Materials laboratories anneal, sinter and degas small batches, one a day, in high vacuum or in clean inert gas. They need a three-zone high vacuum tube furnace that arrives as one unit with its high-vacuum pumping and controls. The laboratory supplies the forepump, gas, compressed air and mains.

At heat the samples may touch no metal. A cracked tube must be replaceable without dismantling the heaters. Uncovering the hot heaters must cut their current, and one failed temperature sensor must not let the furnace run away. A wrongly pressed button must not expose the running pump to air. Hot tube ends must be guarded.

Many customers are far from a pump maker's service centre. Our own workshop must therefore be able to renew every wearing part, pump bearings included, from our own drawings and standard parts.

| Item | Target or limit |
|---|---|
| Volume | 40 a year |
| Charge | 125 mm across, 4 kg |
| Heated length | at least 500 mm, three separately controlled zones |
| Continuous temperature | 1,000 °C in gas, 900 °C in vacuum |
| Pressure, cold and empty | 0.005 Pa or less |
| Gas | argon or nitrogen, 400 ml/min at 0.01 MPa over air; never above 0.03 MPa, even if heated shut |
| Room, with anything that opens standing open | 2.5 m long, 0.95 m deep, 1.45 m high |
| Mass | 260 kg, rolled by two people |
| Hand force on any lid or door | 70 N |
| Mains | 380 V, three phases and neutral, 16 A each |
| Compressed air | 0.5 MPa, 10 mm hose |
| Forepump | KF40 to ISO 2861; 220 V, 2.5 A |
| Gas hose | 8 mm bore |
| Works cost | aim €18,000 |

---

**What the brief turns into**

The tube is a vacuum vessel at red heat, so its seals must sit well outside the furnace. Air presses on every wall with 0.1 MPa. A flexible joint of about 169 mm mean diameter pulls its ends together with 22,400 mm² × 0.101 MPa = 2.3 kN. That must not drag the tube toward the pump. At 40 machines a year, tooling has little to pay it back, so I keep to sheet, bar, tube and machined blanks.

**Where everything stands**

| Choice | Taken | Alternative, and why it loses |
|---|---|---|
| Tube | horizontal | Vertical: cap to pump manifold is already 1,391 mm. With a pump below, it passes 1.45 m. |
| Controls | cabinet under the furnace | Beside: 2,210 + 900 = 3,110 mm. Behind: 500 + 500 = 1,000 mm deep. Both are too big. |
| Furnace | split, hinged at the rear | One-piece: the tube must be drawn out endwise, which takes 1.3 m more room. |
| Tube material | quartz | Alumina stands more heat than 1,000 °C needs, and costs more at this diameter. |
| Lining | ceramic fibre | Light brick at 0.8 against 0.3 kg/l adds some 33 kg over 67 l, half of it in the lid. |
| Turbo pump | own design | Bought: less risk, but its bearings usually go back to its maker. |
| Pump position | upright, under an angle valve | In line with the tube: its oil would leave the sump. |

The pump is the boldest choice, and only the service demand justifies it.

**A glass tube with little to carry**

The tube is 150 mm outside with a 4 mm wall, 1,300 mm long. Air pressure gives 0.1 × 75 / 4 = 1.9 MPa of hoop stress, and its push on the closed end another 1 MPa along the tube. A 4 kg charge and the tube's own weight over 1,250 mm bend it to about 0.3 MPa.

Its seals start 167 mm outside the furnace's ends. At each end, two silicone O-rings are crushed by the 45° cones of a floating spacer. The screws set the squeeze, so tubes from 148.5 to 151 mm will seal.

A bellows separates tube and pump set. Inside it, a bronze sleeve with ball ends stands between two steel bridges and bears the 2.3 kN, yet lets the joint swivel.

A relief valve on the manifold begins to open at 0.015 MPa and is fully open at 0.02 MPa. An end flange then sees 17,700 mm² × 0.02 = 353 N.

**Three zones on three phases**

Each zone is 200 mm long and has an upper and a lower heater module in series. One module holds eight coils of 1.4 mm FeCrAl wire, 11 ohms in all. A zone therefore draws 220 / 22 = 10 A, or 2.2 kW. The wire's surface load is 1,100 W / 513 cm² = 2.1 W/cm².

With the instruments and the forepump, the phases carry 10.5, 13.7 and 12.5 A. Three couples in the lid feed the controllers. Three more, in the lower half, feed a separate cut-out relay.

The chamber's bore is 180 mm, and the fibre sits in a stainless liner. Fans blow air between liner and painted shell.

**A lid for one hand**

Two 400 N gas springs, which push harder when pressed in, roughly balance the shut lid. At 63° open they act 33 mm from the hinge: 800 N × 0.033 m is 26 N m, less about 5 N m of lid weight. At the handle, 535 mm out, that takes 40 N to overcome. A plunger switch cuts the heaters when the front has risen 2 mm.

**Valves that refuse the wrong order**

The main valve has a 100 mm stroke and a 100 mm air cylinder, which pushes it shut with 7,850 mm² × 0.5 = 3.9 kN. Two spring-shut air valves handle roughing and backing. An interlock board keeps the roughing valve from opening together with either of the others. It frees the main valve only with the backing valve open, the pump at speed and the tube's pressure low.

**A pump our workshop can rebuild**

Eight bladed discs of 180 mm turn at 27,000 rpm: π × 0.18 × 450 = 254 m/s at the tips. A grooved drag stage follows. The bearings are standard sizes, 6002 and 6001, floating on O-rings and fed with oil that climbs the hollow shaft. The discs are shrunk on a common hub, so the stator rows are made as halves that enter from the sides.

**Materials and processes**

| Pieces | Material | Process, and what it asks |
|---|---|---|
| Base and bed frames | S235 tube, 2 mm wall: 30 and 20 mm square, 40 × 80 mm under the pump | sawn and welded; straight and mitred cuts |
| Hood, cabinet, shells | DC01, 1.52 and 1.21 mm | laser and bend; inside radii of 2 and 12 mm |
| Liners, guards | 304, 0.91 mm | laser and bend |
| Heater modules | ceramic fibre | five-axis milling, since the slots fan out round the chamber |
| Tube flanges, valve bodies | 304 | turned, then argon welded; round parts and saddled branches |
| Bellows | 316L | formed or welded from thin metal |
| Stands | 6061 plate | laser, drilled; slots set the height |
| Rotor hub and discs | 7075-T6 | turned; blades milled from solid |
| Stator, pump base, motor housing | 6061-T6 | turned and milled |
| Pump shaft | 42CrMo4 | turned, hardened, ground |

Bought: casters, hinges, latches, gas springs, instruments, switchgear, gauges, pilot valves, air cylinder, clamps, bearings, frameless motor, seals and fasteners.

**Order of assembly**

1. Weld and coat the base; fit casters, instruments and the wired tray.
2. Set the fitted cabinet on its feet and screw it down from inside, because a push on the open lid tends to tip the furnace backward.
3. Bolt on bed and lower shell, then fit the lower fibre core and the stands.
4. Seal the flanges to the tube and lay it in its saddles.
5. Hinge the lid and clip on the gas springs.
6. Build, run and balance the pump; clamp on valve, bellows and side line; slide the set up to the manifold.
7. Connect cables and hoses, close the covers, then test earthing, leaks and interlocks.

**Check against the brief**

| Target | Verdict |
|---|---|
| Charge | met: narrowest passage 141 mm for 125; 4 kg and its own weight bend the tube to 0.3 MPa, where cold quartz is commonly allowed about 7 |
| Heated length | met: three zones of 200 mm |
| 1,000 °C in gas, 900 °C in vacuum | to be tested, with the hot tube's creep |
| 0.005 Pa | to be tested; estimate below 0.001 Pa |
| Gas | flow within the meter's 50 to 500 ml/min, but the hose from meter to needle valve has still to be drawn. Pressure limit: relief fully open at 0.02 MPa; its capacity is to be tested |
| Room | met: 2.21 × 0.81 × 1.30 m, plus some 30 mm for the mains cable |
| Mass | to be weighed; estimate 215 kg, possibly 230. Rolling by two people is to be tried |
| Hand force | met by calculation: about 40 N open, near balance shut |
| Mains | met: 13.7 A on the fullest phase |
| Air, forepump and gas connections | met: 10 mm fitting, KF40 port (behind a short stub that unclamps) and switched socket, 8 mm barb |
| Samples clear of metal, tube change | met in layout: quartz along the whole heated length; with the lid open and the pump set unclamped and eased back, the tube lifts out of its saddles |
| Hot ends guarded | missed in part: about 30 mm of tube at the left and 40 mm at the right stay bare, within a hand's reach, between guard and seal flange; their temperature is to be tested. Before release the guards must reach the flanges and close round them, which the model doesn't show yet. Still to be worked out are ends that clear the flanges as the lid swings and the stands as they are fitted; the seals' temperature must then be tested with the guards on |
| Heating cut-offs, interlocks | to be tested |
| Own service | met in layout; every bearing change needs a new balance |
| Works cost | not costed, which must be done before release; quartz, air cooling and untooled processes serve it |

Weak spots, of which the second and fourth stay open:

- The pump's speed is estimated at only some 325 l/s behind its splinter screen, modest for a 160 mm flange.
- The main valve needs compressed air to shut; the small valves don't. If the supply fails, nothing surely parts the running pump from the tube. The valve must get an air reservoir behind a check valve, sized for one closing stroke, which isn't in the model yet.
- Some 400 kinds of part are a lot to stock for 40 machines.
- Strength and life rest on hand calculations. The rotor's overspeed behaviour and its containment need a test before release.

design.py (build123d, millimetres) builds the pieces and their assembly, and ends with product, the parts list, where each made piece names the folder of its shop programs. Its other words: bodies: what moves as one, the first standing still; joins: how the copies of a body hold; joints: a tree, each at 0 in the pose drawn; stops: copies that meet at the end of a range; loops: pins that close a linkage; followers: pushed along until they touch; springs: their two ends; order: each copy with the way it comes from, and how far; show: about six seconds of the product at work; carries: the load of its use; yearly: how many are made in a year; spec: the ratings, loads, sizes and flows of such a product; drives: what moves each axis; tools: tool points with their payload; harnesses: wires and cables with their ends, holds and runs, cut to length; fills: oil, gas, sand, potting or vacuum in a vessel, not drawn; tolerances: datums, sizes and fits that matter, by piece. Part 1 of 9:

FILE: design.py
"""Three-zone split tube furnace, 150 mm quartz tube, with a turbomolecular pump set on one wheeled base."""

import math
from types import SimpleNamespace as Sizes

from build123d import *


# x runs along the tube from the furnace's middle, y to the rear. The lid stands open and every valve is shut.

# ---- Stock ----
SKIN_T, SHELL_T, BRIGHT_T, PLATE_T, BEND_R = 1.52, 1.21, 0.91, 1.9, 2
CLEAR = {3: 3.4, 4: 4.5, 5: 5.5, 6: 6.6, 8: 9, 10: 11}
COUNTERBORE = {4: 7.5, 6: 11}
PITCH = {3: 0.5, 4: 0.7, 5: 0.8, 6: 1, 8: 1.25, 10: 1.5}
RELIEF = {1: 2, 1.25: 2.5, 1.5: 3, 1.75: 3}  # width of a thread's run-out groove, by pitch
CLINCH_HOLE = {3: 4.2, 4: 5.4, 5: 6.4, 6: 8.7}
STANDOFF_HOLE = {3: 4.2, 5: 7.1}
STANDOFF_H, BOARD_T, BOARD_R, LUG_T, STUD_FLANGE_T, TIE_MOUNT_H = 10, 1.6, 2, 0.8, 0.8, 5

# ---- Vacuum flanges: ISO 2861 (KF) and ISO 1609 (ISO-K 160) ----
WEB, KF_RIM, KF_RECESS, KF_TAPER = 3.9, 3, 2.5, 15
KF16 = Sizes(d=30, recess=17.2, tube=20, bore=16, leg=40, oring=18)
KF25 = Sizes(d=40, recess=26.2, tube=28, bore=24, leg=50, oring=28)
KF40 = Sizes(d=55, recess=41.2, tube=42, bore=38, leg=65, oring=42)
ISO = Sizes(d=180, thick=12, recess=153, deep=4.5, tube=159, bore=150, leg=138, groove=(165, 175), groove_deep=2, seat=8, waist=(4.5, 7.5), oring=158)
CLAMP_W, CLAMP_GAP, CLAMP_LUG, CLAMP_PIN_L = 16, 1.5, 10, 14
CLAW_R, CLAW_D, CLAW_L, CLAW_STUD, LONG_CLAW_STUD = 98, 22, 22, 30.5, 42

# ---- Base ----
BASE_X0, STEP_X, BASE_X1, BASE_D = -470, 575, 1130, 650
BASE_L, BASE_MID = BASE_X1 - BASE_X0, (BASE_X0 + BASE_X1) / 2
CASTER_H, CASTER_TOP, CASTER_TOP_T, CASTER_HOLES, CASTER_INSET = 80, 73, 4, 58, 47
WHEEL_D, WHEEL_W, WHEEL_AT, PAD_X, THUMBWHEEL_Z = 50, 24, (-44, 0, 26), 6, 45
CASTER_PLATE, CASTER_PLATE_T = 90, 6.35
RAIL, RAIL_WALL = 30, 2
PUMP_BEARER_L, PUMP_BEARER_W, PUMP_BEARER_H, KEY_HOLE = BASE_D - 16, 40, 80, 20
FRAME_Z = CASTER_H + CASTER_PLATE_T
HOOD_Z = FRAME_Z + RAIL
POST_H = 125
HOOD_H, HOOD_LOW = POST_H + RAIL + SKIN_T, PUMP_BEARER_H + SKIN_T
DECK_Z, PUMP_DECK_Z = HOOD_Z + HOOD_H, HOOD_Z + HOOD_LOW
SKIRT_DROP = 0.38  # the hood's edge stands on the rails' round corners
POST_XS = (BASE_X0 + 20, STEP_X - 20)
CROSS_XS = (55, POST_XS[1])
FLOOR_X0, FLOOR_X1 = BASE_X0 + 4, 855
HATCH_W, HATCH_H, COVER_LAP = 620, 135, 16
HATCH_HOLES = [(x, z) for x in (-HATCH_W / 2 - 9, HATCH_W / 2 + 9) for z in (20, HATCH_H - 10)] + [(0, HATCH_H + 9)]
TRAY_L, TRAY_W, TRAY_Y = 590, 256, 183
TRAY_HOLES = [(x, y) for x in (-280, 280) for y in (-75, 75)]
TRAY_Z = HOOD_Z + SHELL_T + PLATE_T
TRAY_DUCT_X, TRAY_DUCT_Y, INTERLOCK_X, INTERLOCK = 83, -8, 164, (110, 90)
UPRIGHT_RAIL = Sizes(x=-62, y=45, z=75, length=240, holes=(-105, 105))  # its breakers' toggles and all its screws face the hatch
RAIL_BRACKET = Sizes(w=30, foot=30, over=18)
TERMINAL_RAIL = Sizes(length=100, holes=(-42, 42), at=[(-255, 10, -90), (-14, -95, 0)])  # two, for the mains and the service terminals: x, y and angle
HAND_HOLE = Sizes(at=[(420, -218), (720, 218)], w=200, h=116, lap=(16, 16), screws=[(x, y) for x in (-109, 109) for y in (-50, 50)])  # in the floor, under the buttons and the glands
DIN_W, DIN_H, DIN_T, DIN_HOLES = 35, 7.5, 1, (-200, 0, 200)  # EN 60715 top-hat rail
DUCT = Sizes(w=40, h=60, wall=1.2, slot=8, pitch=20, y=108, long=450, short=270, cross=256, tray=230)  # slotted wiring duct
RACK = Sizes(x=-193, z=76.5, w=482.6, h=88.1, holes=(465, 76.2), case=(436, 84, 280), handles=(-222, 222), rocker=(178, -8))  # IEC 60297, 2U
READOUT = Sizes(x=187, z=74.5, w=240, h=88, holes=(225, 77), case=(210, 80, 200), rocker=(84, -12))
FACE_T, KEY_H = 3, 1.2
RACK_PANEL_T = FACE_T + 1
SCREEN, READOUT_WINDOW = Sizes(at=[(-42, 0)], w=76, h=44, t=1.5), Sizes(at=[(-54, 13), (36, 13)], w=52, h=15, t=1.5)
DRIVE_KEYS, DRIVE_LAMPS = [(34 + 19 * k, 9) for k in range(4)] + [(43.5, -9), (81.5, -9)], [(55, 28), (70, 28)]
READOUT_KEYS, READOUT_SMALL_KEYS = [(4 + 17 * k, -12) for k in range(4)], [(-3.5, 19), (-3.5, 10), (5, 10)]
READOUT_LAMPS = [(x, y) for x in (-75, -65, -45, -35, -25, -15) for y in (-14, -4)]
TRAY_EARTH, FLOOR_EARTH = (-170, -80), (-325, 90)
FIELD = Sizes(x=265, ways=12, pitch=9.5, w=22, h=16, foot=6, holes=(-64, 64))  # terminal strip of the pump set
LEVER_BLOCK = Sizes(ways=6, pitch=6, length=40, h=13)
# Switchgear on the rails: width along the rail, depth, height over it, terminals a side, place along the upright rail
MAINS_TERMINALS = Sizes(w=66, d=64, h=46, poles=10)
MAIN_BREAKER = Sizes(w=72, d=82, h=70, poles=4, x=78)
PUMP_BREAKER = Sizes(w=54, d=82, h=70, poles=3, x=14)
SERVICE_TERMINALS = Sizes(w=9 * 5.2, d=64, h=46, poles=9)
FOREPUMP_CONTACTOR = Sizes(w=45, d=77, h=80, poles=5, x=-36.5)
CONTROL_SUPPLY = Sizes(w=53, d=90, h=55, poles=4, x=-86.5)
CABINET_TERMINALS = Sizes(w=25 * 6.2, d=64, h=46, poles=25)
CONTROL_TERMINALS = Sizes(w=13 * 5.2, d=64, h=46, poles=13)
HEATER_CONTACTOR = Sizes(w=45, d=77, h=80, poles=6)
ZONE_FUSES = Sizes(w=70, d=80, h=60, poles=4)
LIMIT_RELAY = Sizes(w=23, d=90, h=70, poles=6)
CONTROL_TRANSFORMER = Sizes(w=70, d=90, h=60, poles=4)
END_CLAMP, END_PLATE, DEVICE_GAP = Sizes(w=9.5, d=56, h=36, poles=1), Sizes(w=2.2, d=64, h=46, poles=0), 0.2
CHASSIS_ROW = (END_CLAMP, CABINET_TERMINALS, END_PLATE, CONTROL_TERMINALS, END_PLATE, END_CLAMP, HEATER_CONTACTOR, ZONE_FUSES, LIMIT_RELAY, CONTROL_TRANSFORMER, END_CLAMP)  # 466 long
VALVE_BUTTONS, VALVE_BUTTON_D = [(347 + 60 * k, 96) for k in range(4)], 25
BUTTON_DEPTH = 34
BUTTON_LOOM = [(310, -50, -60), (385, -135, -20), (487, -140, 0)]  # its tie mounts, x, y and angle
POWER_GLANDS, POWER_CABLE_D = [(-430, 42), (-385, 42)], 16  # furnace feed and mains
PUMP_GLAND = (720, 38)
SIGNAL_GLANDS = [(x, 38) for x in (610, 755, 685, 660, 790, 830)]  # main valve, three gauge cables, pump fan, side line
ISOLATOR_AT, ISOLATOR_CUT, ISOLATOR_HOLES, OUTLET_AT = (-400, 108), 44, 54, (420, 70)
FEET = [(x, y) for x in (-392, 392) for y in (-190, 190)]
CUP_D, CUP_H, CUP_FLOOR, FOOT_H, FOOT_TOP, FOOT_TIP = 80, 10, 8, 21, 45, 34
FOOT_WEB = 8  # above its recess
FOOT_WASHER, FOOT_NOTCH = (15, 5.3, 1.2), 20  # ISO 7093; a screw through each foot and cup ties the furnace down, and the chassis is notched for it
CUP_RECESS = 35.2  # its rim lies on the foot's cone, so that the furnace can't shift against the pump set
RIVET_NUT, SMALL_RIVET_NUT = Sizes(d=5, hole=7, length=12, thread=7), Sizes(d=3, hole=5, length=9, thread=4.5)  # under the cups and the wing plates

# ---- Turbomolecular pump; heights are from the top of its base ring ----
PUMP_X, LEG_PITCH, LEG_D, LEG_H, BUFFER_D, BUFFER_H = 950, 140, 20, 150, 25, 18
PUMP_BASE_D, PUMP_BASE_H, PUMP_D, PUMP_H, PUMP_PCD = 232, 57, 200, 187, 216
PUMP_Z = PUMP_DECK_Z + BUFFER_H + LEG_H + PUMP_BASE_H
OUTLET_Z, OUTLET_FLAT, OUTLET_PLATE, OUTLET_HOLES, OUTLET_T = -26, 112, (59, 51), (50, 40), 8
SOCKET_Z, SOCKET_FLAT, SOCKET_HOLES, PLUG_L = -19, 114, 27, 51
MOTOR_D, MOTOR_H, SUMP_D, SUMP_H, SUMP_THREAD = 140, 84, 108, 76, 100
MOTOR_Z = -PUMP_BASE_H - MOTOR_H
STACK_D, STACK_BORE, STACK_Z, STAGES, STAGE_H = 192, 182, 42, 8, 12
STATOR_D, STATOR_H, STATOR_EYE, LIP_GAP = 187, 4, 98, 0.5
ROTOR_D, BLADE_Z, BLADE_H, BLADE_T, BLADE_EDGE, HUB_D, DISC_COLLAR = 180, 5, 6, 1, 0.5, 84, 96
INLET_ROW = Sizes(root=53, rotor=44, rotor_angle=35, stator=56, stator_angle=28)  # pitch about one chord
OUTLET_ROW = Sizes(root=66, rotor=37, rotor_angle=20, stator=52, stator_angle=20)  # pitch 0.8 of the chord, so that the blades overlap
SKIRT_D, DRAG_GAP, DRAG_STARTS, DRAG_LEAD, DRAG_GROOVE, DRAG_PHASE, REGISTER_H = 150, 0.5, 12, 96, (6, 4), 5, 3
BLUNTING = Sizes(d=7.94, deep=1.5, back=1.2)  # takes the feather off each end of a drag land, so many degrees back
COLUMN_D, COLUMN_TOP, EXHAUST_FLOOR, MOTOR_PCD = 64, 75, -46, 96
MOTOR_POLES = Sizes(count=6, bore=37, yoke=66, tooth=10, coil=5, span=(21, 31))
MOTOR_BORE, MAGNET_BORE, MOTOR_ROOF, WINDING_Z, WINDING_H, LEAD_HOLE = 80, 18, -64, -116, 42, (-37, 0)
OUTLET_BORE, WAVE_GAP, BEARING_FLOAT = 36, 0.8, 0.2
SCREEN_T, SCREEN_MESH, SCREEN_WEB, SCREEN_FIELD = 0.61, 3.8, 0.7, 138  # splinter screen
BEARING_CLIP, BUSH_CLIP, STEM_CLIP = (29.4, 23.6, 1.2), (19, 14.6, 1), (12.5, 10.2, 0.4)  # groove, inside, thickness: two to DIN 472, and a spiral ring
SHRINK = Sizes(disc=0.18, hub=0.012, stator=0.14)  # interference at rest; the nut clamps the hub, which its fit only centres
PULLER = Sizes(pcd=64, count=6, d=6, tap=10)  # threads in the hub for the puller, and for the screws that trim its balance
DAMPER = Sizes(cord=1.5, deep=1.2, groove=2, gap=0.15, apart=4)  # each outer ring floats on two O-rings: the rotor passes its critical speed near 9000 rpm
OIL_PLUG = Sizes(z=-5.5, face=10, deep=0.5)  # the oil is changed through it with a syringe
HOUSING_SEAL, MOTOR_SEAL, SUMP_SEAL, OUTLET_SEAL, SOCKET_SEAL = (197, 3), (112, 3), (102, 2), (40, 3), (20, 2)  # O-rings, bore and cord
LOWER_BEARING_Z, BEARING_PLATE_PCD, BEARING_CAP_PCD, HUB_SEAT = -131, 89, 46, 118
UPPER_BEARING, LOWER_BEARING = (15, 20.4, 32, 9), (12, 17.1, 28, 8)  # 6002 and 6001
MOTOR_FINS, SUMP_FINS = Sizes(first=26, count=5, pitch=7, width=3.15, deep=10), Sizes(first=14, count=7, pitch=8, width=3.15, deep=4)
MOTOR_FLAT = Sizes(angle=-115, z=14, high=20, deep=1)
SUMP_BORE, SUMP_FLOOR, SUMP_STUD, SUMP_SOCKET, LEG_STUD, OUTLET_R, SOCKET_BORE, LEAD_D, WELL_D, SHAFT_ROOM = 90, 5, 9, 10, 13, 4, 16, 7, 162, 28
PUMP_TAPS = Sizes(housing=14, leg=13, buffer=11, outlet=8, socket=6, air=9, motor=10, bearing=7, flat=6)  # lengths of full thread
CONE_THREAD, NUT_THREAD = Sizes(d=10, pitch=1, length=12, sunk=0.5), Sizes(d=12, pitch=1.75, length=14, sunk=3)  # their shoulders lie sunk in what they clamp
SHAFT_D, SHAFT_COLLAR = 22, (19, 8)
SLINGER = Sizes(d=20, h=6, gallery=16, gallery_h=4, jet=2.5, gap=0.5)  # throws the oil out over the upper bearing
JET_Z, HUB_Z = COLUMN_TOP + SLINGER.jet, COLUMN_TOP + SLINGER.h
OIL_WAY, OIL_JET, CONE_HEAD, CONE_FLATS, CONE_FLATS_H = 4, 2, (16.5, 18), 15, 10
OVERFLOW_D, OVERFLOW_PCD, FUNNEL_D, FUNNEL_H = 5, 70, 63, 2
PLATE_SINK, HUB_BORE, HUB_BOSS, HUB_WELL, BELL_TOP = 4.5, 14, 20, 46, 86
HUB_LAND, HUB_WAIST, HUB_LEAD_IN = 8, 13.7, 0.6  # the hub sits on two lands; at 120 C it clears them by 0.011 to 0.030
ROTOR_WASHER = Sizes(d=24, bore=14.03, t=7, pilot=2.5)  # the upper land centres it within 0.02, which is 0.3 g mm of the 2.4 allowed
NUT_Z = HUB_SEAT + ROTOR_WASHER.t
OIL_HOOD = Sizes(d=60, h=7, bore=27, roof=5)  # the upper bearing's cap
PUMP_FAN, PUMP_FAN_HOLES, PUMP_FAN_Z, AIR_BLOCK_Z, AIR_BLOCK_HOLES = 80, 71.5, -100, -25, (-14, 14)
BEARING_CAP_T, SOCKET_T, GRILLE_T, AIR_BLOCK_T = 4, 4, 1.6, 20

AXIS_Z = PUMP_Z + PUMP_H + WEB + ISO.leg

# ---- Control cabinet; heights are from its underside ----
FURNACE_L, FURNACE_D, CHAMFER, CHAMFER_R = 900, 500, 30, 12
CAB_Z, CAB_H, CAB_FLANGE = DECK_Z + CUP_FLOOR + FOOT_H, 221, 55
WINDOW_W, WINDOW_H, WINDOW_R, WINDOW_Z = 568, 123, 8, 125
PANEL_W, PANEL_H, PANEL_FRAME_T = WINDOW_W + 32, WINDOW_H + 35, 6.35  # the frame that lines the window
PANEL_GAP, PANEL_OPENING = 0.5, (536, 114)  # the panel lies in the window on a seat, and its instruments pass through this opening
PANEL_STUDS = [(x, z) for x in (-276, 276) for z in (-45, 45)]  # welded on its back; their nuts are reached by the end openings
PANEL_SLACK, PANEL_DRAW = 100, 115  # spare length in each of its wires, and how far that lets it out
CONTROLLERS = [(-215.5 + 83 * k, 6) for k in range(3)]
AMMETERS = [(49 + 73 * k, 25) for k in range(3)]
PANEL_BUTTONS, PANEL_BUTTON_D = [(32 + 45 * k, -26.5) for k in range(5)], 19
CONTROLLER_CUT, AMMETER_CUT = (45, 92), (45, 45)  # IEC 61554
CONTROLLER_T, CONTROLLER_WINDOW, CONTROLLER_KEYS = 8, Sizes(at=[(0, 14)], w=42, h=62, t=1), [(-14, -23), (0, -23), (14, -23), (14, -34)]
CONTROLLER_LAMPS = [(7.5 * k, y) for k in range(-2, 3) for y in (-18, -25)]  # behind its window
AMMETER_SCALE = Sizes(w=44, z=6, pivot=(9.5, -10.5), eye=15, zero=(15.5, -14.5))
CONTROLLER_DEPTH, AMMETER_DEPTH, CABINET_EARTH = 100, 45, (-350, -200)
CHASSIS_EARTH, PANEL_EARTH = (-425, -118), (-255, -25)
REAR_W, REAR_H, REAR_Z = 600, 130, 122
REAR_HOLES = [(x, z) for x in (-REAR_W / 2 - 9, 0, REAR_W / 2 + 9) for z in (-REAR_H / 2 - 9, REAR_H / 2 + 9)]
LOOP_XS, LOOP_Z, LOOP_H = (-375, 375), 160, 120  # glands of the lid's cables
FEED_GLAND = (206, 48)
END_OPENING = Sizes(y=16, z=108, w=304, h=150)  # in either end; the left one faces the mains terminals, and the chassis slides out by it
END_HOLES = [(y, z) for y in (-130, 130) for z in (-END_OPENING.h / 2 - 9, END_OPENING.h / 2 + 9)]
CHASSIS_L, CHASSIS_W, CHASSIS_Y = 880, 296, 40
CHASSIS_HOLES = [(x, y) for x in (-425, 425) for y in (-139, 139)] + [(0, 139)]  # each screw lies just inside an opening
CHASSIS_POSTS = [*CHASSIS_HOLES, (0, -139)]  # it only rests on the last
CHASSIS_Z = CAB_Z + STANDOFF_H + PLATE_T
CHASSIS_RAIL_X, CHASSIS_RAIL_L, CHASSIS_DUCT_X = -192, 480, 73
SINK_XS, SINK_Y, TRIGGER_Y, TRIGGER = (150, 260, 370), 70, -45, (80, 60)
SINK_W, SINK_H, SINK_L, SINK_FOOT_T, SINK_HOLES, THYRISTOR_HOLES = 80, 50, 110, 4, (92, 80), (-40, 40)
THYRISTOR = Sizes(h=30, foot=6, tap=11, poles=(22, 2, -18), gate_y=-30, gate_xs=(-5.5, 5.5), gate_z=20, gate_pitch=4)  # common pole, cathode, anode
FLOWMETER = Sizes(x=-467, y=-212, z=105, w=26, d=30, h=134, ports=(-54, 54))
FLOW_BRACKET_HOLES = [(FLOWMETER.y + FLOWMETER.d + 18, FLOWMETER.z + z) for z in (-25, 25)]

# ---- Black frame and flange stands ----
BAR, BAR_WALL, BED_L, BED_D, BED_HOLE = 20, 2, 1400, 440, 7
BED_Z = CAB_Z + CAB_H
BED_SLEEVE, SLEEVE_HOLE = (10, 6.4, BAR - BAR_WALL), 10.2  # the bed bolts clamp through these
BED_BOLTS = [(x, y) for x in (-350, 0, 350) for y in (-(BED_D - BAR) / 2, (BED_D - BAR) / 2)]
WING_X, WING_W, WING_T = 638, 118, 2.66
WING_HOLES = [(x, y) for x in (-35, 35) for y in (-(BED_D - BAR) / 2, (BED_D - BAR) / 2)]
STAND_X, STAND_SPAN, STAND_T, STAND_Z = 646, 214, 12.7, BED_Z + BAR + WING_T
UPRIGHT_T, UPRIGHT_FOOT, UPRIGHT_SHOULDER, SLOT_L, SLOT_W = 7.94, 60, 42, 60, 7
TALL_UPRIGHT, SHORT_UPRIGHT = Sizes(w=40, h=253, slots=(108, 202)), Sizes(w=45, h=228, slots=(80, 178))
SADDLE_SCREWS, SADDLE_Z, SADDLE_H = (86, 180), 62, 132
FOOT_SCREWS, FOOT_BOLTS, STAND_TAP = (-22.5, 22.5), (36, 150), 11

# ---- Furnace halves; h is measured from the parting plane into either half ----
RIM_H, RIM_W, LOWER_H, LID_H = 3, 26, AXIS_Z - BED_Z - BAR, 235
LID_ANGLE, HINGE_Y, HINGE_XS, HINGE_W, HINGE_T = 63, FURNACE_D / 2 + 6, (-355, 0, 355), 50, 4
HINGE_HOLES, HINGE_HOLE_H = (-15, 15), 18
ZONE_L, ZONES, CHAMBER_R, FIBRE_W, FIBRE_H, BACKING_T = 200, 3, 90, 320, 140, 20
ZONE_XS = [(k - 1) * ZONE_L for k in range(ZONES)]
TONGUE_R, TONGUE_H, MARGIN_W, MARGIN_H = 115, 4, 13, 3
COILS, COIL_R, COIL_D, COIL_L, WIRE_D, GROOVE_L, GROOVE_W = 8, 98, 10, 184, 1.4, 172, 7
COIL_ANGLES = [(k + 0.5) * 180 / COILS for k in range(COILS)]
COIL_TURNS, COIL_BORE, FIBRE_HOLE = 54, 10.2, 5  # 11 ohms a module, 2.2 kW a zone
LINK = Sizes(d=2.5, bend=4, leg=12, x=COIL_L / 2 + 2)  # rod of three times the wire's section runs cool
LINK_LAY = (COIL_D - LINK.d) / 2 - WIRE_D
TAIL_H, TAIL_Y, TAIL_END = 122, 8, 176  # the terminal rods' way out
LINK_ROOM = Sizes(deep=(ZONE_L - COIL_L) / 2 + 0.5, lip=COIL_R - COIL_D / 2 + 1, low=11, out=105, play=4, corner=4)  # in a module's end faces
LINK_COVER_T, CEMENT_GAP = 4, 0.15
ANCHOR = Sizes(d=4.2, length=32, pilot=3.2, deep=33, h=70)  # screws through the liner's sides carry the fibre
END_BOARD_T, SPIGOT_L, SPIGOT_PLAY, THROAT_D, COLLAR_R, COLLAR_T = 35, 5, 0.3, 153, 127, 14
FIBRE_L = ZONES * ZONE_L + 6 * END_BOARD_T
VESTIBULE_L, COLLAR_D, BACKING_W = (FURNACE_L - FIBRE_L) / 2 + END_BOARD_T - 2, 240, FIBRE_W - 2
LINER_TOP, LINER_H, LINER_W, LINER_FLANGE = 5, FIBRE_H + BACKING_T, FIBRE_W + 0.4, 180
LINER_BACK = LINER_H + BRIGHT_T
COUPLE_D, COUPLE_TIP, COUPLE_SLANT, JUNCTION_L = 8, 58, 22, 5
COUPLE_WIRE_XS, COUPLE_WIRE_D, COUPLE_BEND = (-1.7, 1.7), 2.5, 5  # type K of this size lasts at 1100 C, and bears 1200 C for short runs
COUPLE_BORE, COUPLE_HOLE, LIMIT_TIP_H = 2.7, 9, 80
TERMINAL_SCREW_Y, COUPLE_SCREW_Y, COUPLE_GRIP, COUPLE_BOSS, LINER_PILOT = 24, 22, 26, 20, 2.7
BLOCK_FOOT = 5
# Covered openings behind the terminals and couples: in the lid's top, and in the lower shell's floor beside the fans' holes
LID_COVER = Sizes(at=[(0, 0)], w=680, h=110, lap=(16, 16), screws=[(x, y) for x in (-330, 0, 330) for y in (-64, 64)])
TERMINAL_COVER = Sizes(at=[(x, 0) for x in (-100, 0, 100, 300)], w=60, h=80, lap=(6, 16), screws=[(0, -49), (0, 49)])
STRIP_Y0, STRIP_Y1, STRIP_L = 166, 223, 844
VENT_L, VENT_W, VENT_PITCH, VENT_ROWS, VENTS = 30, 5, 40, (187, 196.5, 206), 21
STRIP_SCREWS = [(x, 216) for x in (-408, -136, 136, 408)]
STRIP_T, BRACKET_T = 1.9, 2.66  # they carry the liner and the latches' pull
BRACKET_H, BRACKET_REACH = LINER_TOP + BRIGHT_T + STRIP_T, FURNACE_D / 2 - SHELL_T - STRIP_SCREWS[0][1]
FAN, FAN_T, FAN_HOLES, FAN_XS = 120, 25, 105, (-200, 200)
GROMMETS, GROMMET_D = [(395, 130), (70, 130), (-20, 130)], 25  # heaters, limit couples and lid switch
GUARD_L, GUARD_W, GUARD_H, GUARD_R, GUARD_LIP, GUARD_TAB, GUARD_GAP = 123, 260, 141, 10, 9, 17, 1
TRIM_W, TRIM_T = 7, 1.5
GUARD_HOLE, GUARD_PITCH, GUARD_FIELD = 5, 15, (62, 66)
GUARD_SCREWS = [(y, h) for y in (-140, 140) for h in (18, 102)]
CUTOUT_D = 162
LATCH_XS, LATCH_H, LATCH_OUT, LATCH_T, LATCH_HOLES, LATCH_SWING = (-321, 321), 17, 8, 1.2, (-9, -19), 90
BAIL_EYE, BAIL_L, BAIL_WIRE, KEEPER_H, KEEPER_HOLES = (-7, -10), 41, 2.5, 13, (-6.5, 6.5)
HANDLE_L, HANDLE_H, HANDLE_OUT, HANDLE_HOLES = 184, 52, 25, (-80, 80)
HANDLE_PLATE = (220, 44, 2.66)  # spot-welded behind the handle
HEAT_BREAK = (12, 6.4, 2)  # mica washers on both sides of the shell keep the handle cool
RIM_Y, BUMPER_XS = FURNACE_D / 2 - 14.5, (-243, 243)
BUMPER_PRESS = 1  # the lid lands on the bumpers before the fibre meets
LID_SWITCH_X, LID_SWITCH_PRESS = -90, 3.5  # on the front rim; it trips at 1.5 of its 6 of travel, when the lid's front has risen 2
STRUT_BOSS_D, STRUT_BOSS_T, STRUT_THREAD, STRUT_OUT, STRUT_TUBE = 16, 9, 8, 11, 150
SHELL_EARTHS, LINER_EARTH = [(320, 70), (-320, 70)], (-340, -135)  # in the lower shell and the lid, and on either liner
LINER_BONDS = [(290, 70), (-290, 70)]  # each liner's earth wire has a stud of its own in the shell
COUPLE_LOOM = [(365, 136, 90), (360, 0, 75), *((x, -85, 0) for x in (275, 150, 25, -100))]  # its tie mounts under the shell, x, y and angle
LACING = Sizes(d=4, length=720, y=70, h=26, foot=35, bend=6)  # the bar that the wires are tied to
STRUT_FOOT, STRUT_HEAD = (160, 162), (184, 30)  # y and h on the lower shell and on the lid

# ---- Tube and its flanges; lengths are from the furnace's middle ----
TUBE_D, TUBE_WALL, TUBE_L = 150, 4, 1300
FLANGE_D, FLANGE_PCD, FLANGE_SCREWS, SLEEVE_D = 192, 180, 6, 170
SLEEVE_BORE, GLAND_D, THROUGH_D, CUSHION_T = 152, 165, 141, 2
TUBE_SEAL, CAP_SEAL = (149, 5), (150, 5)  # O-rings, bore and cord
RING_X, RING_T, INLET_X, INLET_L, FLANGE_T, CAP_T = 604, 6, 612, 56, 7, 9
SEAL_X, SEAL_L, SEAL_CONE, SEAL_IN = 617, 17, 6.7, 2  # each O-ring is crushed 22% on the tube by a 45 degree cone of the spacer
SEAL_TAKE_UP = 0.9  # the spacer floats by this at either end: the screws set that squeeze on any tube of 148.5 to 151
SLEEVE_STOP = Sizes(d=173, gap=1.5)  # a shoulder that meets the saddle if gas pushes the inlet flange off the tube
OUTLET_X, OUTLET_L, MANIFOLD_X = 614, 46, 662
STUB_D, STUB_L, GAS_BORE, G_QUARTER = 13.5, 30, 6, 13.16  # G1/4
GAS_TEE_L, GAS_TEE_H, NEEDLE_AT = 44, 24, 12
FITTING_SEAL, TEE_SOCKET = (11, 6.2, 1.5), 11.5  # each parallel thread seals on a washer under its tip
FITTING_GAP = 1.5  # its shoulder stands so far off the tee, so that all the tightening goes into the washer
DIAL_D, DIAL_UP, DIAL_FACE_Z, DIAL_GLASS_Z = 68, 69, 9, 13
PIRANI_SOCKET_Z, PIRANI_CAP_Z = 41, 60
PORT_X, PORT_SEAT, PORT_R, VENT_ANGLE = 683, ISO.bore / 2, 112, 20  # angles rise from the front
ION_X, ION_R, ION_ANGLE = 685, 142, 200
PORTS = (KF16, PORT_X, 90), (KF16, PORT_X, VENT_ANGLE), (KF25, ION_X, ION_ANGLE)
# The relief valve, behind the manifold, keeps the tube under 0.2 bar: 353 N on a flange, half of what its seals grip
RELIEF_VALVE = Sizes(angle=178, flats=19, d=18, length=44, seat=20, room=12, outlet=5, poppet=10, stem=4, lift=2)
BELLOWS = Sizes(d=186, bore=152, folds=3, length=38, cuff=26, lip=2.4, ply=0.3)  # about 70 N/mm, and 4 N m a degree
# A ball-ended stay on its axis, between two bridges, bears the vacuum's 2.3 kN and swivels 2 degrees in either seat under 2 N m
STAY = Sizes(ball=12.7, proud=3, screw=6, hole=7.5, w=15, h=25, length=149, z=3)  # each ball's centre stands proud of its bridge
STAY_PLAY = 0.3  # the nut is set on a feeler gauge, so that the screw clamps nothing, and pulls only under gas pressure
BALL_WASHER = Sizes(d=12, bore=6.4, r=9, seat_bore=7.1, seat_mouth=11, seat_t=2.8, cone=120, pair=4)  # DIN 6319 C and D
STAY_L = BELLOWS.length + 2 * (BELLOWS.cuff - STAY.z - STAY.h)
SMALL_BELLOWS = Sizes(d=54, bore=40, folds=11, cuff=14, lip=1.5, ply=0.2)  # it takes up the side line's tolerances
CLAW_ANGLES = (-25, 42, 45)  # at the manifold, the valve's inlet and the pump

# ---- Main valve; heights are from the tube's axis ----
VALVE_D, VALVE_WALL, VALVE_HALF, SEAT_Z, TOP_RING_H, SIDE_LEG = 206, 3, 100, -88, 16, 142
BONNET_D, BONNET_T, BONNET_PCD, BONNET_SPIGOT, THROAT_BORE = 212, 13, 194, 8, 168
DISC_D, DISC_H, STEM_D, STEM_FOOT, MAIN_STROKE = 167, 24, 32, 8, 100
DISC_BOSS, DISC_FLOOR, DISC_LOCK_Z, STEM_FLATS, STEM_VENT = 40, 4, 17, 60, 3
DISC_THREAD, ROD_THREAD = Sizes(d=16, pitch=1.5, length=14), Sizes(d=20, pitch=1.5, length=22)
BONNET_TAP, CYLINDER_TAP, STEM_PLATE_TAP = 10, 10, 8
BREATHER = Sizes(w=6.35, deep=1.5, ys=(15, 62))  # lets the air out of the stem's bellows, behind the cylinder
STEM_BELLOWS, STEM_PLATE_D, STEM_PLATE_T, STEM_PLATE_PCD = (59, 39), 86, 8, 73
CYLINDER_W, CYLINDER_H, CYLINDER_BORE, CYLINDER_HOLES, ROD_END = 116, 153, 100, 94, 1
CYLINDER_PORTS, REEDS, PILOT_AT, THROTTLE_OUT, THROTTLE_L = (22, 137), [(7, 127), (-7, 33)], (-32, 34), 23, 27  # a reed switch faces the piston at either end of its stroke
CYLINDER_SINK, MAIN_PILOT_W, MAIN_PILOT_T = 13, 34, 22
SILENCER_ZS = (-14, 14)
HOSE_CLIP_AT, HOSE_CLIP_H = (50, 76), 8  # under the valve
BONNET_SEAL, STEM_PLATE_SEAL, DISC_SEAL = (174, 3.5), (48, 3), (153, 4)  # O-rings, bore and cord
DOVETAIL = Sizes(r=sum(DISC_SEAL) / 2, floor=7, deep=3.04, angle=60, entry=7.1)  # keeps the disc's seal; the cutter goes in by the entry hole

# ---- Small angle valves; heights run along the stem from the side port's axis ----
LINE_VALVE = Sizes(kf=KF40, barrel=60, bore=56, seat=-26, top=32, square=62, holes=50, disc=50.5, disc_ring=38, plug_ring=51, plug=18, stroke=12, plate=9, neck=32, bonnet=62, thread=10, pitch=1.5, knob=60, knob_z=66, knob_h=28)
POWERED_VALVE = Sizes(**vars(LINE_VALVE) | {"plug": 10})  # a longer guide keeps the vacuum seals under the leak-off hole
VENT_VALVE = Sizes(kf=KF16, barrel=36, bore=32, seat=-20, top=20, square=45, holes=35, disc=28.5, disc_ring=16, plug_ring=27, plug=8, stroke=6, plate=8, neck=26, bonnet=42, thread=10, pitch=1, knob=44, knob_z=46, knob_h=20)
VALVE_FLANGE_T, SPINDLE_D, POPPET_T, POPPET_BOSS, SMALL_CORD = 6.35, 12, 6, 8, 3.5
ACTUATOR_TOP, ACTUATOR_CAP_T, KNOB_CAP_D, UNDER_HEAD, SQUARE_R = 82, 12, 13, 4, 3
STEM_HEAD, PLUG_SEAL, PISTON_SEAL, KNOB_SQUARE, SQUARE_CORNERS, KNOB_TAP = 4, 5, 8, (6, 8), 7.8, 6  # the square passes through the bush's thread
BUSH_D, BUSH_PRESS, BUSH_SUNK, SEAL_LEAD_IN = 18, 0.06, 3, (0.6, 1.2)
STEM_NECK, STEM_GROOVE, PLUG_GROOVE, PISTON_GROOVE, PISTON_BOSS, PISTON_STUD = 8, 2.6, 3.4, 4, 16, 12
SPANNER_FLATS, PISTON_HEX = Sizes(across=10, length=6), Sizes(across=13, length=8)  # a spanner holds the stem above its neck, and a socket turns the piston
AIR_PORT, AIR_PORT_Z, PILOT_SEAL, PILOT_TAP, CAP_VENT = 2.5, 43.5, (4, 1.5), 6.5, 2
PISTON_D, PISTON_Z, PISTON_FLOOR, SPRING_POCKET, SPRING_D, SPRING_WIRE, SPRING_L = 54, 45, 3, 45, 44, 5, 44
SPRING_COILS, SPRING_FREE = 3, 54  # 360 N shut, against 145 N of air on the disc; 790 N and 745 MPa open
ROD_SEAL = Sizes(ring=(12, 2), z=39, groove=15.2)  # seals the air on the stem, apart from the vacuum's seals
LEAK_OFF_D, LEAK_OFF_Z = 3, 34.5  # opens the room between the two to the air
RETAINER_Z = 44  # seat of the two screws that keep the spring captive
PILOT_Z, PILOT_HOLES, PILOT_T, PILOT_W = 40, (-14, 14), 18, 60
TEE_D, TEE_WALL = 38, 1.5
LINE_X = PUMP_X + SIDE_LEG + WEB + KF40.leg
TEE_Z = AXIS_Z - 2 * KF40.leg - WEB
BACKING_Z = PUMP_Z + OUTLET_Z
SMALL_BELLOWS.length = TEE_Z - BACKING_Z - 2 * (KF40.leg + WEB + SMALL_BELLOWS.cuff)

X, Y, Z = Vector(1, 0, 0), Vector(0, 1, 0), Vector(0, 0, 1)
CUT = Mode.SUBTRACT
LOWER = Pos(0, 0, AXIS_Z) * Rot(0, 180, 0)
LID = Pos(0, HINGE_Y, AXIS_Z) * Rot(-LID_ANGLE, 0, 0) * Pos(0, -HINGE_Y, 0)


# ======== Sketches and features ========


def facing(at, way, across=None):
    """The place at a point whose z looks along way, and whose x lies across."""
    return Location(Plane(origin=at, z_dir=way, x_dir=across or (Y if abs(Vector(way).X) > 0.9 else X)))


def xyz(vector):
    return [round(v, 4) + 0.0 for v in Vector(vector)]


def polar(r, angle):
    return r * math.cos(math.radians(angle)), r * math.sin(math.radians(angle))


def circle_of(pcd, count, start=0):
    return [polar(pcd / 2, start + 360 * k / count) for k in range(count)]


def corners(w, h=None, about=(0, 0)):
    return [(about[0] + u * w / 2, about[1] + v * (h or w) / 2) for u in (-1, 1) for v in (-1, 1)]


def outline(points, plane=Plane.XY):
    """A closed outline; a third number rounds that corner."""
    if sum(a[0] * b[1] - b[0] * a[1] for a, b in zip(points, points[1:] + points[:1])) < 0:
        points = points[::-1]
    with BuildSketch(plane) as sketch:
        Polygon(*[p[:2] for p in points], align=None)
        for u, v, radius in (p for p in points if len(p) > 2):
            fillet(sketch.vertices().sort_by_distance((u, v, 0))[0], radius)
    return sketch.sketch


def turned(profile):
    """The half section (r, z) of a round piece."""
    return outline(profile, Plane.XZ)


def folded(line, t, plane):
    """The section of bent sheet. The metal lies left of the line; a third number is that bend's inside radius."""
    spots = [Vector(*p[:2]) for p in line]
    ways = [(b - a).normalized() for a, b in zip(spots, spots[1:])]
    near, far = [], []
    for point, spot, before, after in zip(line, spots, ways[:1] + ways, ways + ways[-1:]):
        other = spot + Z.cross(before + after) * (t / (1 + before.dot(after)))
        radius, turn = point[2] if len(point) > 2 else BEND_R, before.cross(after).Z
        near.append((spot.X, spot.Y) + ((radius + t * (turn > 0),) if abs(turn) > 1e-6 else ()))
        far.append((other.X, other.Y) + ((radius + t * (turn < 0),) if abs(turn) > 1e-6 else ()))
    return outline(near + far[::-1], plane)


def both_sides(half):
    """A line that is symmetric about u = 0, from its second half."""
    return [(-p[0], *p[1:]) for p in half[::-1]] + half


def circles(points, d, plane=Plane.XY):
    with BuildSketch(plane) as sketch:
        with Locations(*points):
            Circle(d / 2)
    return sketch.sketch


def rectangles(points, w, h, radius=0, plane=Plane.XY):
    with BuildSketch(plane) as sketch:
        with Locations(*points):
            RectangleRounded(w, h, radius) if radius else Rectangle(w, h)
    return sketch.sketch


def rectangle(w, h, radius=0, plane=Plane.XY):
    return rectangles([(0, 0)], w, h, radius, plane)


def slots(points, length, width, angle=0, plane=Plane.XY):
    with BuildSketch(plane) as sketch:
        with Locations(*points):
            SlotOverall(length, width, rotation=angle)
    return sketch.sketch


def hexagon(flats, plane=Plane.XY):
    with BuildSketch(plane) as sketch:
        RegularPolygon(flats / 2, 6, major_radius=False)
    return sketch.sketch


def level(z):
    return Plane.XY.offset(z)


def underside(z):
    """The plane (x, -y) at z; it looks down."""
    return Plane(origin=(0, 0, z), x_dir=X, z_dir=-Z)


def wall(y):
    """The plane (x, z) at y; it looks to the front."""
    return Plane.XZ.offset(-y)


def side(x):
    """The plane (y, z) at x; it looks to the right."""
    return Plane.YZ.offset(x)


def pierce(sketch, reach=4):
    """Cuts a sketch out, so far to either side of its plane."""
    extrude(sketch, amount=reach, both=True, mode=CUT)


def block(xs, ys, zs, mode=Mode.ADD):
    with Locations((sum(xs) / 2, sum(ys) / 2, sum(zs) / 2)):
        Box(abs(xs[1] - xs[0]), abs(ys[1] - ys[0]), abs(zs[1] - zs[0]), mode=mode)


def rod(at, way, d, length, mode=Mode.ADD):
    with Locations(Plane(origin=at, z_dir=way)):
        Cylinder(d / 2, length, align=(Align.CENTER, Align.CENTER, Align.MIN), mode=mode)


def steps(*rows):
    """A stepped outline (r, z) from rows of diameter, from, to."""
    return [point for d, z0, z1 in rows for point in ((d / 2, z0), (d / 2, z1))]


def stud(d, pitch, shoulder, tip):
    """The outline of a turned thread, from the relief at its shoulder to the chamfer at its tip."""
    way, core = math.copysign(1, tip - shoulder), round(d - 1.5 * pitch, 1)
    run_out = shoulder + way * RELIEF[pitch]
    return [*steps((core, shoulder, run_out), (d, run_out, tip - way * (d - core) / 2)), (core / 2, tip)]


def tap_depths(d, length):
    """How deep tap and drill go for so much full thread."""
    return round(length + 2 * PITCH[d], 1), round(length + 3.5 * PITCH[d] + 0.3 * d, 1)


def blind_thread(at, way, d, length):
    tap, drill = tap_depths(d, length)
    rod(at, way, d, tap, CUT)
    rod(at, way, round(d - PITCH[d], 1), drill, CUT)


def blind_threads(points, plane, d, length):
    """Tapped holes that go into the face which a plane lies on."""
    for point in points:
        blind_thread(plane.from_local_coords(point), -plane.z_dir, d, length)


def groove_sizes(bore, cord):
    """Inside, outside and depth of a face groove that squeezes an O-ring by 24%."""
    return bore, round(bore + 2.52 * cord, 1), round(0.76 * cord, 2)


def ring_groove(bore, cord, z, into):
    """The section of that groove; into is 1 where the metal lies above z."""
    inside, outside, deep = groove_sizes(bore, cord)
    return turned(steps((outside, z, z + into * deep), (inside, z + into * deep, z)))


def cut_dovetail(groove):
    """A ring dovetail in the face z = 0, and the hole by which its cutter goes in."""
    lip = groove.floor / 2 - groove.deep / math.tan(math.radians(groove.angle))
    revolve(turned([(groove.r + u, z) for u, z in both_sides([(lip, 0), (groove.floor / 2, groove.deep)])]), Axis.Z, mode=CUT)
    rod((groove.r, 0, 0), Z, groove.entry, groove.deep, CUT)


def wire_along(points, d, radius, mode=Mode.ADD):
    """Sweeps a round wire along straight lengths with bends between them."""
    with BuildLine() as path:
        FilletPolyline(*points, radius=radius)
    sweep(circles([(0, 0)], d, Plane(origin=points[0], z_dir=Vector(points[1]) - Vector(points[0]))), path.line, mode=mode)


def round_piece(profile):
    with BuildPart() as piece:
        revolve(turned(profile), Axis.Z)
    return piece.part


def ring(d, bore, length):
    return round_piece(steps((d, 0, length), (bore, length, 0)))


def plate(length, width, t, holes=(), radius=3):
    """A flat plate on z = 0; holes are pairs of places and diameter."""
    with BuildPart() as piece:
        extrude(rectangle(length, width, radius), amount=t)
        for points, d in holes:
            pierce(circles(points, d), t)
    return piece.part


def cover_screws(cover):
    return [(x + u, y + v) for x, y in cover.at for u, v in cover.screws]


def cut_openings(cover, plane):
    """The openings that a cover shuts, with the pilot holes of its screws."""
    pierce(rectangles(cover.at, cover.w, cover.h, 6, plane))
    pierce(circles(cover_screws(cover), ANCHOR.pilot, plane))


def cover_plate(cover):
    return plate(cover.w + 2 * cover.lap[0], cover.h + 2 * cover.lap[1], SHELL_T, [(cover.screws, CLEAR[4])])


def box_tube(length, w, h, t, mitred=False, top=(), bottom=()):
    """A hollow section along x, on z = 0; a mitred one is longest on its -y side."""
    with BuildPart() as piece:
        with BuildSketch(Plane.YZ):
            with Locations((0, h / 2)):
                RectangleRounded(w, h, 1.5 * t)
                RectangleRounded(w - 2 * t, h - 2 * t, 0.5 * t, mode=CUT)
        extrude(amount=length / 2, both=True)
        for end in (-1, 1) if mitred else ():
            pierce(outline([(end * length / 2, -w / 2), (end * length / 2, w / 2), (end * (length / 2 - w), w / 2)]), h)
        for z, holes in ((h, top), (0, bottom)):
            for xs, d in holes:
                pierce(circles([(x, 0) for x in xs], d, level(z)), 2 * t)
    return piece.part


def kf_end(kf, tube=None, bore=None):
    """A KF flange whose face lies on z = 0, from its bore round to its tube."""
    tube, bore = tube or kf.tube, bore or kf.bore
    back = KF_RIM + (kf.d - tube) / 2 * math.tan(math.radians(KF_TAPER))
    return [(bore / 2, KF_RECESS), *steps((kf.recess, KF_RECESS, 0), (kf.d, 0, KF_RIM)), (tube / 2, back)]


def iso_end():
    """The end of a tube that takes an ISO-K 160 weld flange, whose face lies on z = 0."""
    return [(ISO.bore / 2, ISO.seat), (ISO.tube / 2, ISO.seat)]


def lifted(profile, z, way=1):
    return [(r, z + way * h) for r, h in profile]


# ======== Standard parts ========

CAP_HEAD = {3: (5.5, 3, 2.5), 4: (7, 4, 3), 5: (8.5, 5, 4), 6: (10, 6, 5), 8: (13, 8, 6), 10: (16, 10, 8)}
BUTTON_HEAD = {4: (7.6, 2.2, 2.5), 5: (9.5, 2.75, 3), 6: (10.5, 3.3, 4)}
PAN_HEAD = {3: (5.6, 2.4), 3.5: (6.6, 2.9), 4: (8, 3.1), 4.2: (8, 3.5), 5: (9.5, 3.7)}
SUNK_HEAD = {3: (6.72, 1.86, 2), 5: (11.2, 3.1, 3)}
NUT = {4: (7, 3.2), 5: (8, 4.7), 6: (10, 5.2), 8: (13, 6.8), 12: (18, 10.8)}

WASHER, WASHER_T = {4: (8, 4.3), 5: (10, 5.3), 6: (12, 6.4)}, {4: 1, 5: 0.5, 6: 1.6}
CLINCH_BODY = {3: (6.3, 1.5), 4: (7.9, 2), 5: (8.7, 2), 6: (11, 4)}


def make_cap_screw(d, length):
    head, high, key = CAP_HEAD[d]
    with BuildPart() as screw:
        revolve(turned([(0, -length), *steps((d, -length, 0), (head, 0, 0.9 * high)), (0.45 * head, high), (0, high)]), Axis.Z)
        pierce(hexagon(key, level(high)), 0.55 * high)
    return screw.part


def make_button_screw(d, length):
    head, high, key = BUTTON_HEAD[d]
    with BuildPart() as screw:
        revolve(turned([(0, -length), *steps((d, -length, 0), (head, 0, 0.2 * high)), (0.4 * head, 0.65 * high), (0.24 * head, high), (0, high)]), Axis.Z)
        pierce(hexagon(key, level(high)), 0.6 * high)
    return screw.part


def make_pan_screw(d, length):
    head, high = PAN_HEAD[d]
    with BuildPart() as screw:
        revolve(turned([(0, -length), *steps((d, -length, 0), (head, 0, 0.5 * high)), (0.32 * head, high), (0, high)]), Axis.Z)
        pierce(rectangle(d, d / 5, plane=level(high)), high / 2)
        pierce(rectangle(d / 5, d, plane=level(high)), high / 2)
    return screw.part


def make_sunk_screw(d, length):
    head, high, key = SUNK_HEAD[d]
    with BuildPart() as screw:
        revolve(turned([(0, -length), *steps((d, -length, -high)), (head / 2, 0), (0, 0)]), Axis.Z)
        pierce(hexagon(key), 0.7 * high)
    return screw.part


def make_set_screw(d, length):
    with BuildPart() as screw:
        rod((0, 0, 0), -Z, d, length)
        pierce(hexagon(d / 2), 0.6 * d)
    return screw.part


def make_hex_bolt(d, length):
    with BuildPart() as bolt:
        extrude(hexagon(NUT[d][0]), amount=2 * d / 3)
        rod((0, 0, 0), -Z, d, length)
    return bolt.part


def make_nut(d, flats=None, high=None):
    with BuildPart() as nut:
        extrude(hexagon(flats or NUT[d][0]), amount=high or NUT[d][1])
        Hole(d / 2)
    return nut.part


def make_washer(d):
    return ring(*WASHER[d], WASHER_T[d])


def make_clinch_nut(d):
    body, high = CLINCH_BODY[d]
    return round_piece(steps((CLINCH_HOLE[d], -0.9, 0), (body, 0, high), (d, high, -0.9)))


def make_rivet_nut(size):
    sleeve = size.thread - size.length
    return round_piece(steps((size.hole, -size.length, 0), (size.d + 1, 0, sleeve), (size.d, sleeve, -size.length)))


def make_standoff(d):
    return ring(STANDOFF_HOLE[d], d, STANDOFF_H)


def make_pin(d, length):
    return ring(d, 0, length)


def make_weld_stud():
    return round_piece([(0, 0), *steps((5.5, 0, STUD_FLANGE_T), (4, STUD_FLANGE_T, 12)), (0, 12)])


def make_oring(bore, cord):
    with BuildPart() as seal:
        Torus((bore + cord) / 2, cord / 2)
    return seal.part


def make_circlip(d, inside, t):
    with BuildPart() as clip:
        revolve(turned(steps((d, 0, t), (inside, t, 0))), Axis.Z, 320)
    return clip.part


def make_inner_ring(bearing):
    bore, race, _, width = bearing
    return ring(race, bore, width)


def make_outer_ring(bearing):
    _, race, outside, width = bearing
    return ring(outside, race + 0.1, width)


def make_gland(thread, cable):
    flats, high = thread + 4, 12 + 0.8 * thread
    with BuildPart() as gland:
        revolve(turned([(0, -8), *steps((thread, -8, 6), (flats - 1, 6, high - 5)), (cable / 2 + 2, high), (0, high)]), Axis.Z)
        extrude(hexagon(flats), amount=3.5)
        pierce(circles([(0, 0)], cable), high)
    return gland.part


def make_grommet():
    return round_piece([(GROMMET_D / 2 - 1, -3), (GROMMET_D / 2 + 1.5, 0), *steps((GROMMET_D, 0, SHELL_T), (GROMMET_D + 6, SHELL_T, SHELL_T + 3), (15, SHELL_T + 3, -3))])


def make_tie_mount():
    with BuildPart() as mount:
        extrude(rectangle(20, 20, 2), amount=1.5)
        extrude(rectangle(9, 7, 1), amount=TIE_MOUNT_H)
        block((-2.5, 2.5), (-4, 4), (1.5, TIE_MOUNT_H - 1.5), CUT)
    return mount.part


def make_fan_frame(size, holes):
    with BuildPart() as frame:
        extrude(rectangle(size, size, 5), amount=FAN_T)
        Hole(size / 2 - 2)
        extrude(rectangle(size - 2, 5), amount=3)
        extrude(rectangle(5, size - 2), amount=3)
        revolve(turned([(0, 0), *steps((0.38 * size, 0, 3), (0.3 * size, 3, 20)), (0, 20)]), Axis.Z)
        pierce(circles(corners(holes), CLEAR[4]), FAN_T)
    return frame.part


def make_fan_wheel(size):
    with BuildPart() as wheel:
        with Locations(*[Rot(0, 0, 360 * k / 7) * Pos(0.31 * size, 0, 13) * Rot(40, 0, 0) for k in range(7)]):
            Box(0.28 * size, 22, 1.2)
        rod((0, 0, 3.1), Z, 0.38 * size, 20)
        rod((0, 0, 0), Z, 0.3 * size + 0.2, 20.1, CUT)
    return wheel.part


# ======== Base ========


def make_base_rail():
    return box_tube(BASE_L, RAIL, RAIL, RAIL_WALL, mitred=True)


def make_base_end_rail():
    return box_tube(BASE_D, RAIL, RAIL, RAIL_WALL, mitred=True)


def make_base_cross_rail():
    return box_tube(BASE_D - 2 * RAIL, RAIL, RAIL, RAIL_WALL)


def make_base_post():
    return box_tube(POST_H, RAIL, RAIL, RAIL_WALL)


def make_furnace_bearer():
    cups = sorted({x - sum(POST_XS) / 2 for x, _ in FEET})
    return box_tube(POST_XS[1] - POST_XS[0] + RAIL, RAIL, RAIL, RAIL_WALL, top=[(cups, RIVET_NUT.hole)])


def make_pump_bearer():
    legs = (-LEG_PITCH / 2, LEG_PITCH / 2)
    return box_tube(PUMP_BEARER_L, PUMP_BEARER_W, PUMP_BEARER_H, RAIL_WALL, top=[(legs, CLEAR[8])], bottom=[(legs, KEY_HOLE)])


def make_caster_plate():
    return plate(CASTER_PLATE, CASTER_PLATE, CASTER_PLATE_T, [(corners(CASTER_HOLES), 6)])


def make_base_floor():
    with BuildPart() as floor:
        block((FLOOR_X0, FLOOR_X1), (10 - BASE_D / 2, BASE_D / 2 - 10), (0, SHELL_T))
        pierce(rectangles([(x, y) for x in POST_XS for _, y in FEET[:2]], RAIL + 12, RAIL + 12, 3))
        pierce(circles([(x, TRAY_Y + y) for x, y in TRAY_HOLES], CLEAR[5]))
        pierce(circles([(x, TRAY_Y + y) for x, y in tray_nuts()], 10))
        pierce(circles([FLOOR_EARTH], 4))
        cut_openings(HAND_HOLE, Plane.XY)
        pierce(slots([(RACK.x + 20 * k, -150) for k in range(-9, 10)], 100, 6, 90))
    return floor.part


def make_floor_cover():
    return cover_plate(HAND_HOLE)


def hood_line():
    return [(BASE_X1, -SKIRT_DROP), (BASE_X1, HOOD_LOW), (STEP_X, HOOD_LOW), (STEP_X, HOOD_H), (BASE_X0, HOOD_H), (BASE_X0, -SKIRT_DROP)]


def hood_face():
    a, b, c, d, e, f = hood_line()
    return outline([a, (*b, BEND_R + SKIN_T), (*c, BEND_R), (*d, BEND_R + SKIN_T), (*e, BEND_R + SKIN_T), f])


def make_hood_top():
    with BuildPart() as top:
        extrude(folded(hood_line(), SKIN_T, Plane.XZ), amount=BASE_D / 2 - SKIN_T, both=True)
        pierce(circles(FEET, CLEAR[6], level(HOOD_H)))
        pierce(circles(corners(LEG_PITCH, about=(PUMP_X, 0)), CLEAR[10], level(HOOD_LOW)))
    return top.part


def instrument_holes():
    return [hole for unit in (RACK, READOUT) for hole in corners(*unit.holes, (unit.x, unit.z))]


def make_hood_front():
    with BuildPart() as front:
        extrude(hood_face(), amount=SKIN_T)
        for unit in (RACK, READOUT):
            pierce(rectangles([(unit.x, unit.z)], unit.case[0] + 1, unit.case[1] + 1))
        pierce(circles(instrument_holes(), CLINCH_HOLE[5]))
        pierce(circles(VALVE_BUTTONS, VALVE_BUTTON_D + 0.3))
    return front.part


def make_hood_rear():
    with BuildPart() as rear:
        extrude(hood_face(), amount=SKIN_T)
        pierce(rectangle(HATCH_W, 2 * HATCH_H, 6))
        pierce(circles(HATCH_HOLES, CLINCH_HOLE[4]))
        pierce(circles(POWER_GLANDS, 25.4))
        pierce(circles([PUMP_GLAND], 20.4))
        pierce(circles(SIGNAL_GLANDS, 12.4))
        pierce(circles([OUTLET_AT], 22.4))
        pierce(rectangles([ISOLATOR_AT], ISOLATOR_CUT, ISOLATOR_CUT, 3))
        pierce(circles(corners(ISOLATOR_HOLES, about=ISOLATOR_AT), CLINCH_HOLE[4]))
    return rear.part


def make_base_hatch():
    with BuildPart() as hatch:
        extrude(rectangles([(0, HATCH_H / 2)], HATCH_W + 2 * COVER_LAP, HATCH_H + 2 * COVER_LAP, 4), amount=SHELL_T)
        pierce(circles(HATCH_HOLES, CLEAR[4]))
        pierce(slots([(20 * k, HATCH_H / 2) for k in range(-12, 13)], 70, 5, 90))
    return hatch.part


def board_holes(size, about=(0, 0)):
    return corners(size[0] - 10, size[1] - 10, about)


def tray_nuts():
    rails = [(x + u, y + v) for x, y, angle in TERMINAL_RAIL.at for u, v in (polar(hole, angle) for hole in TERMINAL_RAIL.holes)]
    return rails + [(FIELD.x, y) for y in FIELD.holes] + duct_nuts(tray_ducts())


def make_base_tray():
    return plate(TRAY_L, TRAY_W, PLATE_T, [(TRAY_HOLES, CLINCH_HOLE[5]), (tray_nuts(), CLINCH_HOLE[4]), (board_holes(INTERLOCK, (INTERLOCK_X, 0)), STANDOFF_HOLE[3]), ([TRAY_EARTH], 4)])


def make_rail_bracket():
    """Spot-welded to the tray; the rail lies on its face y = 0."""
    with BuildPart() as bracket:
        extrude(folded([(-BRACKET_T, UPRIGHT_RAIL.z + RAIL_BRACKET.over), (-BRACKET_T, 0, 3), (RAIL_BRACKET.foot, 0)], BRACKET_T, Plane.YZ), amount=RAIL_BRACKET.w / 2, both=True)
        pierce(circles([(0, UPRIGHT_RAIL.z)], CLINCH_HOLE[4], Plane.XZ))
    return bracket.part


def make_interlock_board():
    return plate(*INTERLOCK, BOARD_T, [(board_holes(INTERLOCK), 3.2)], radius=2)
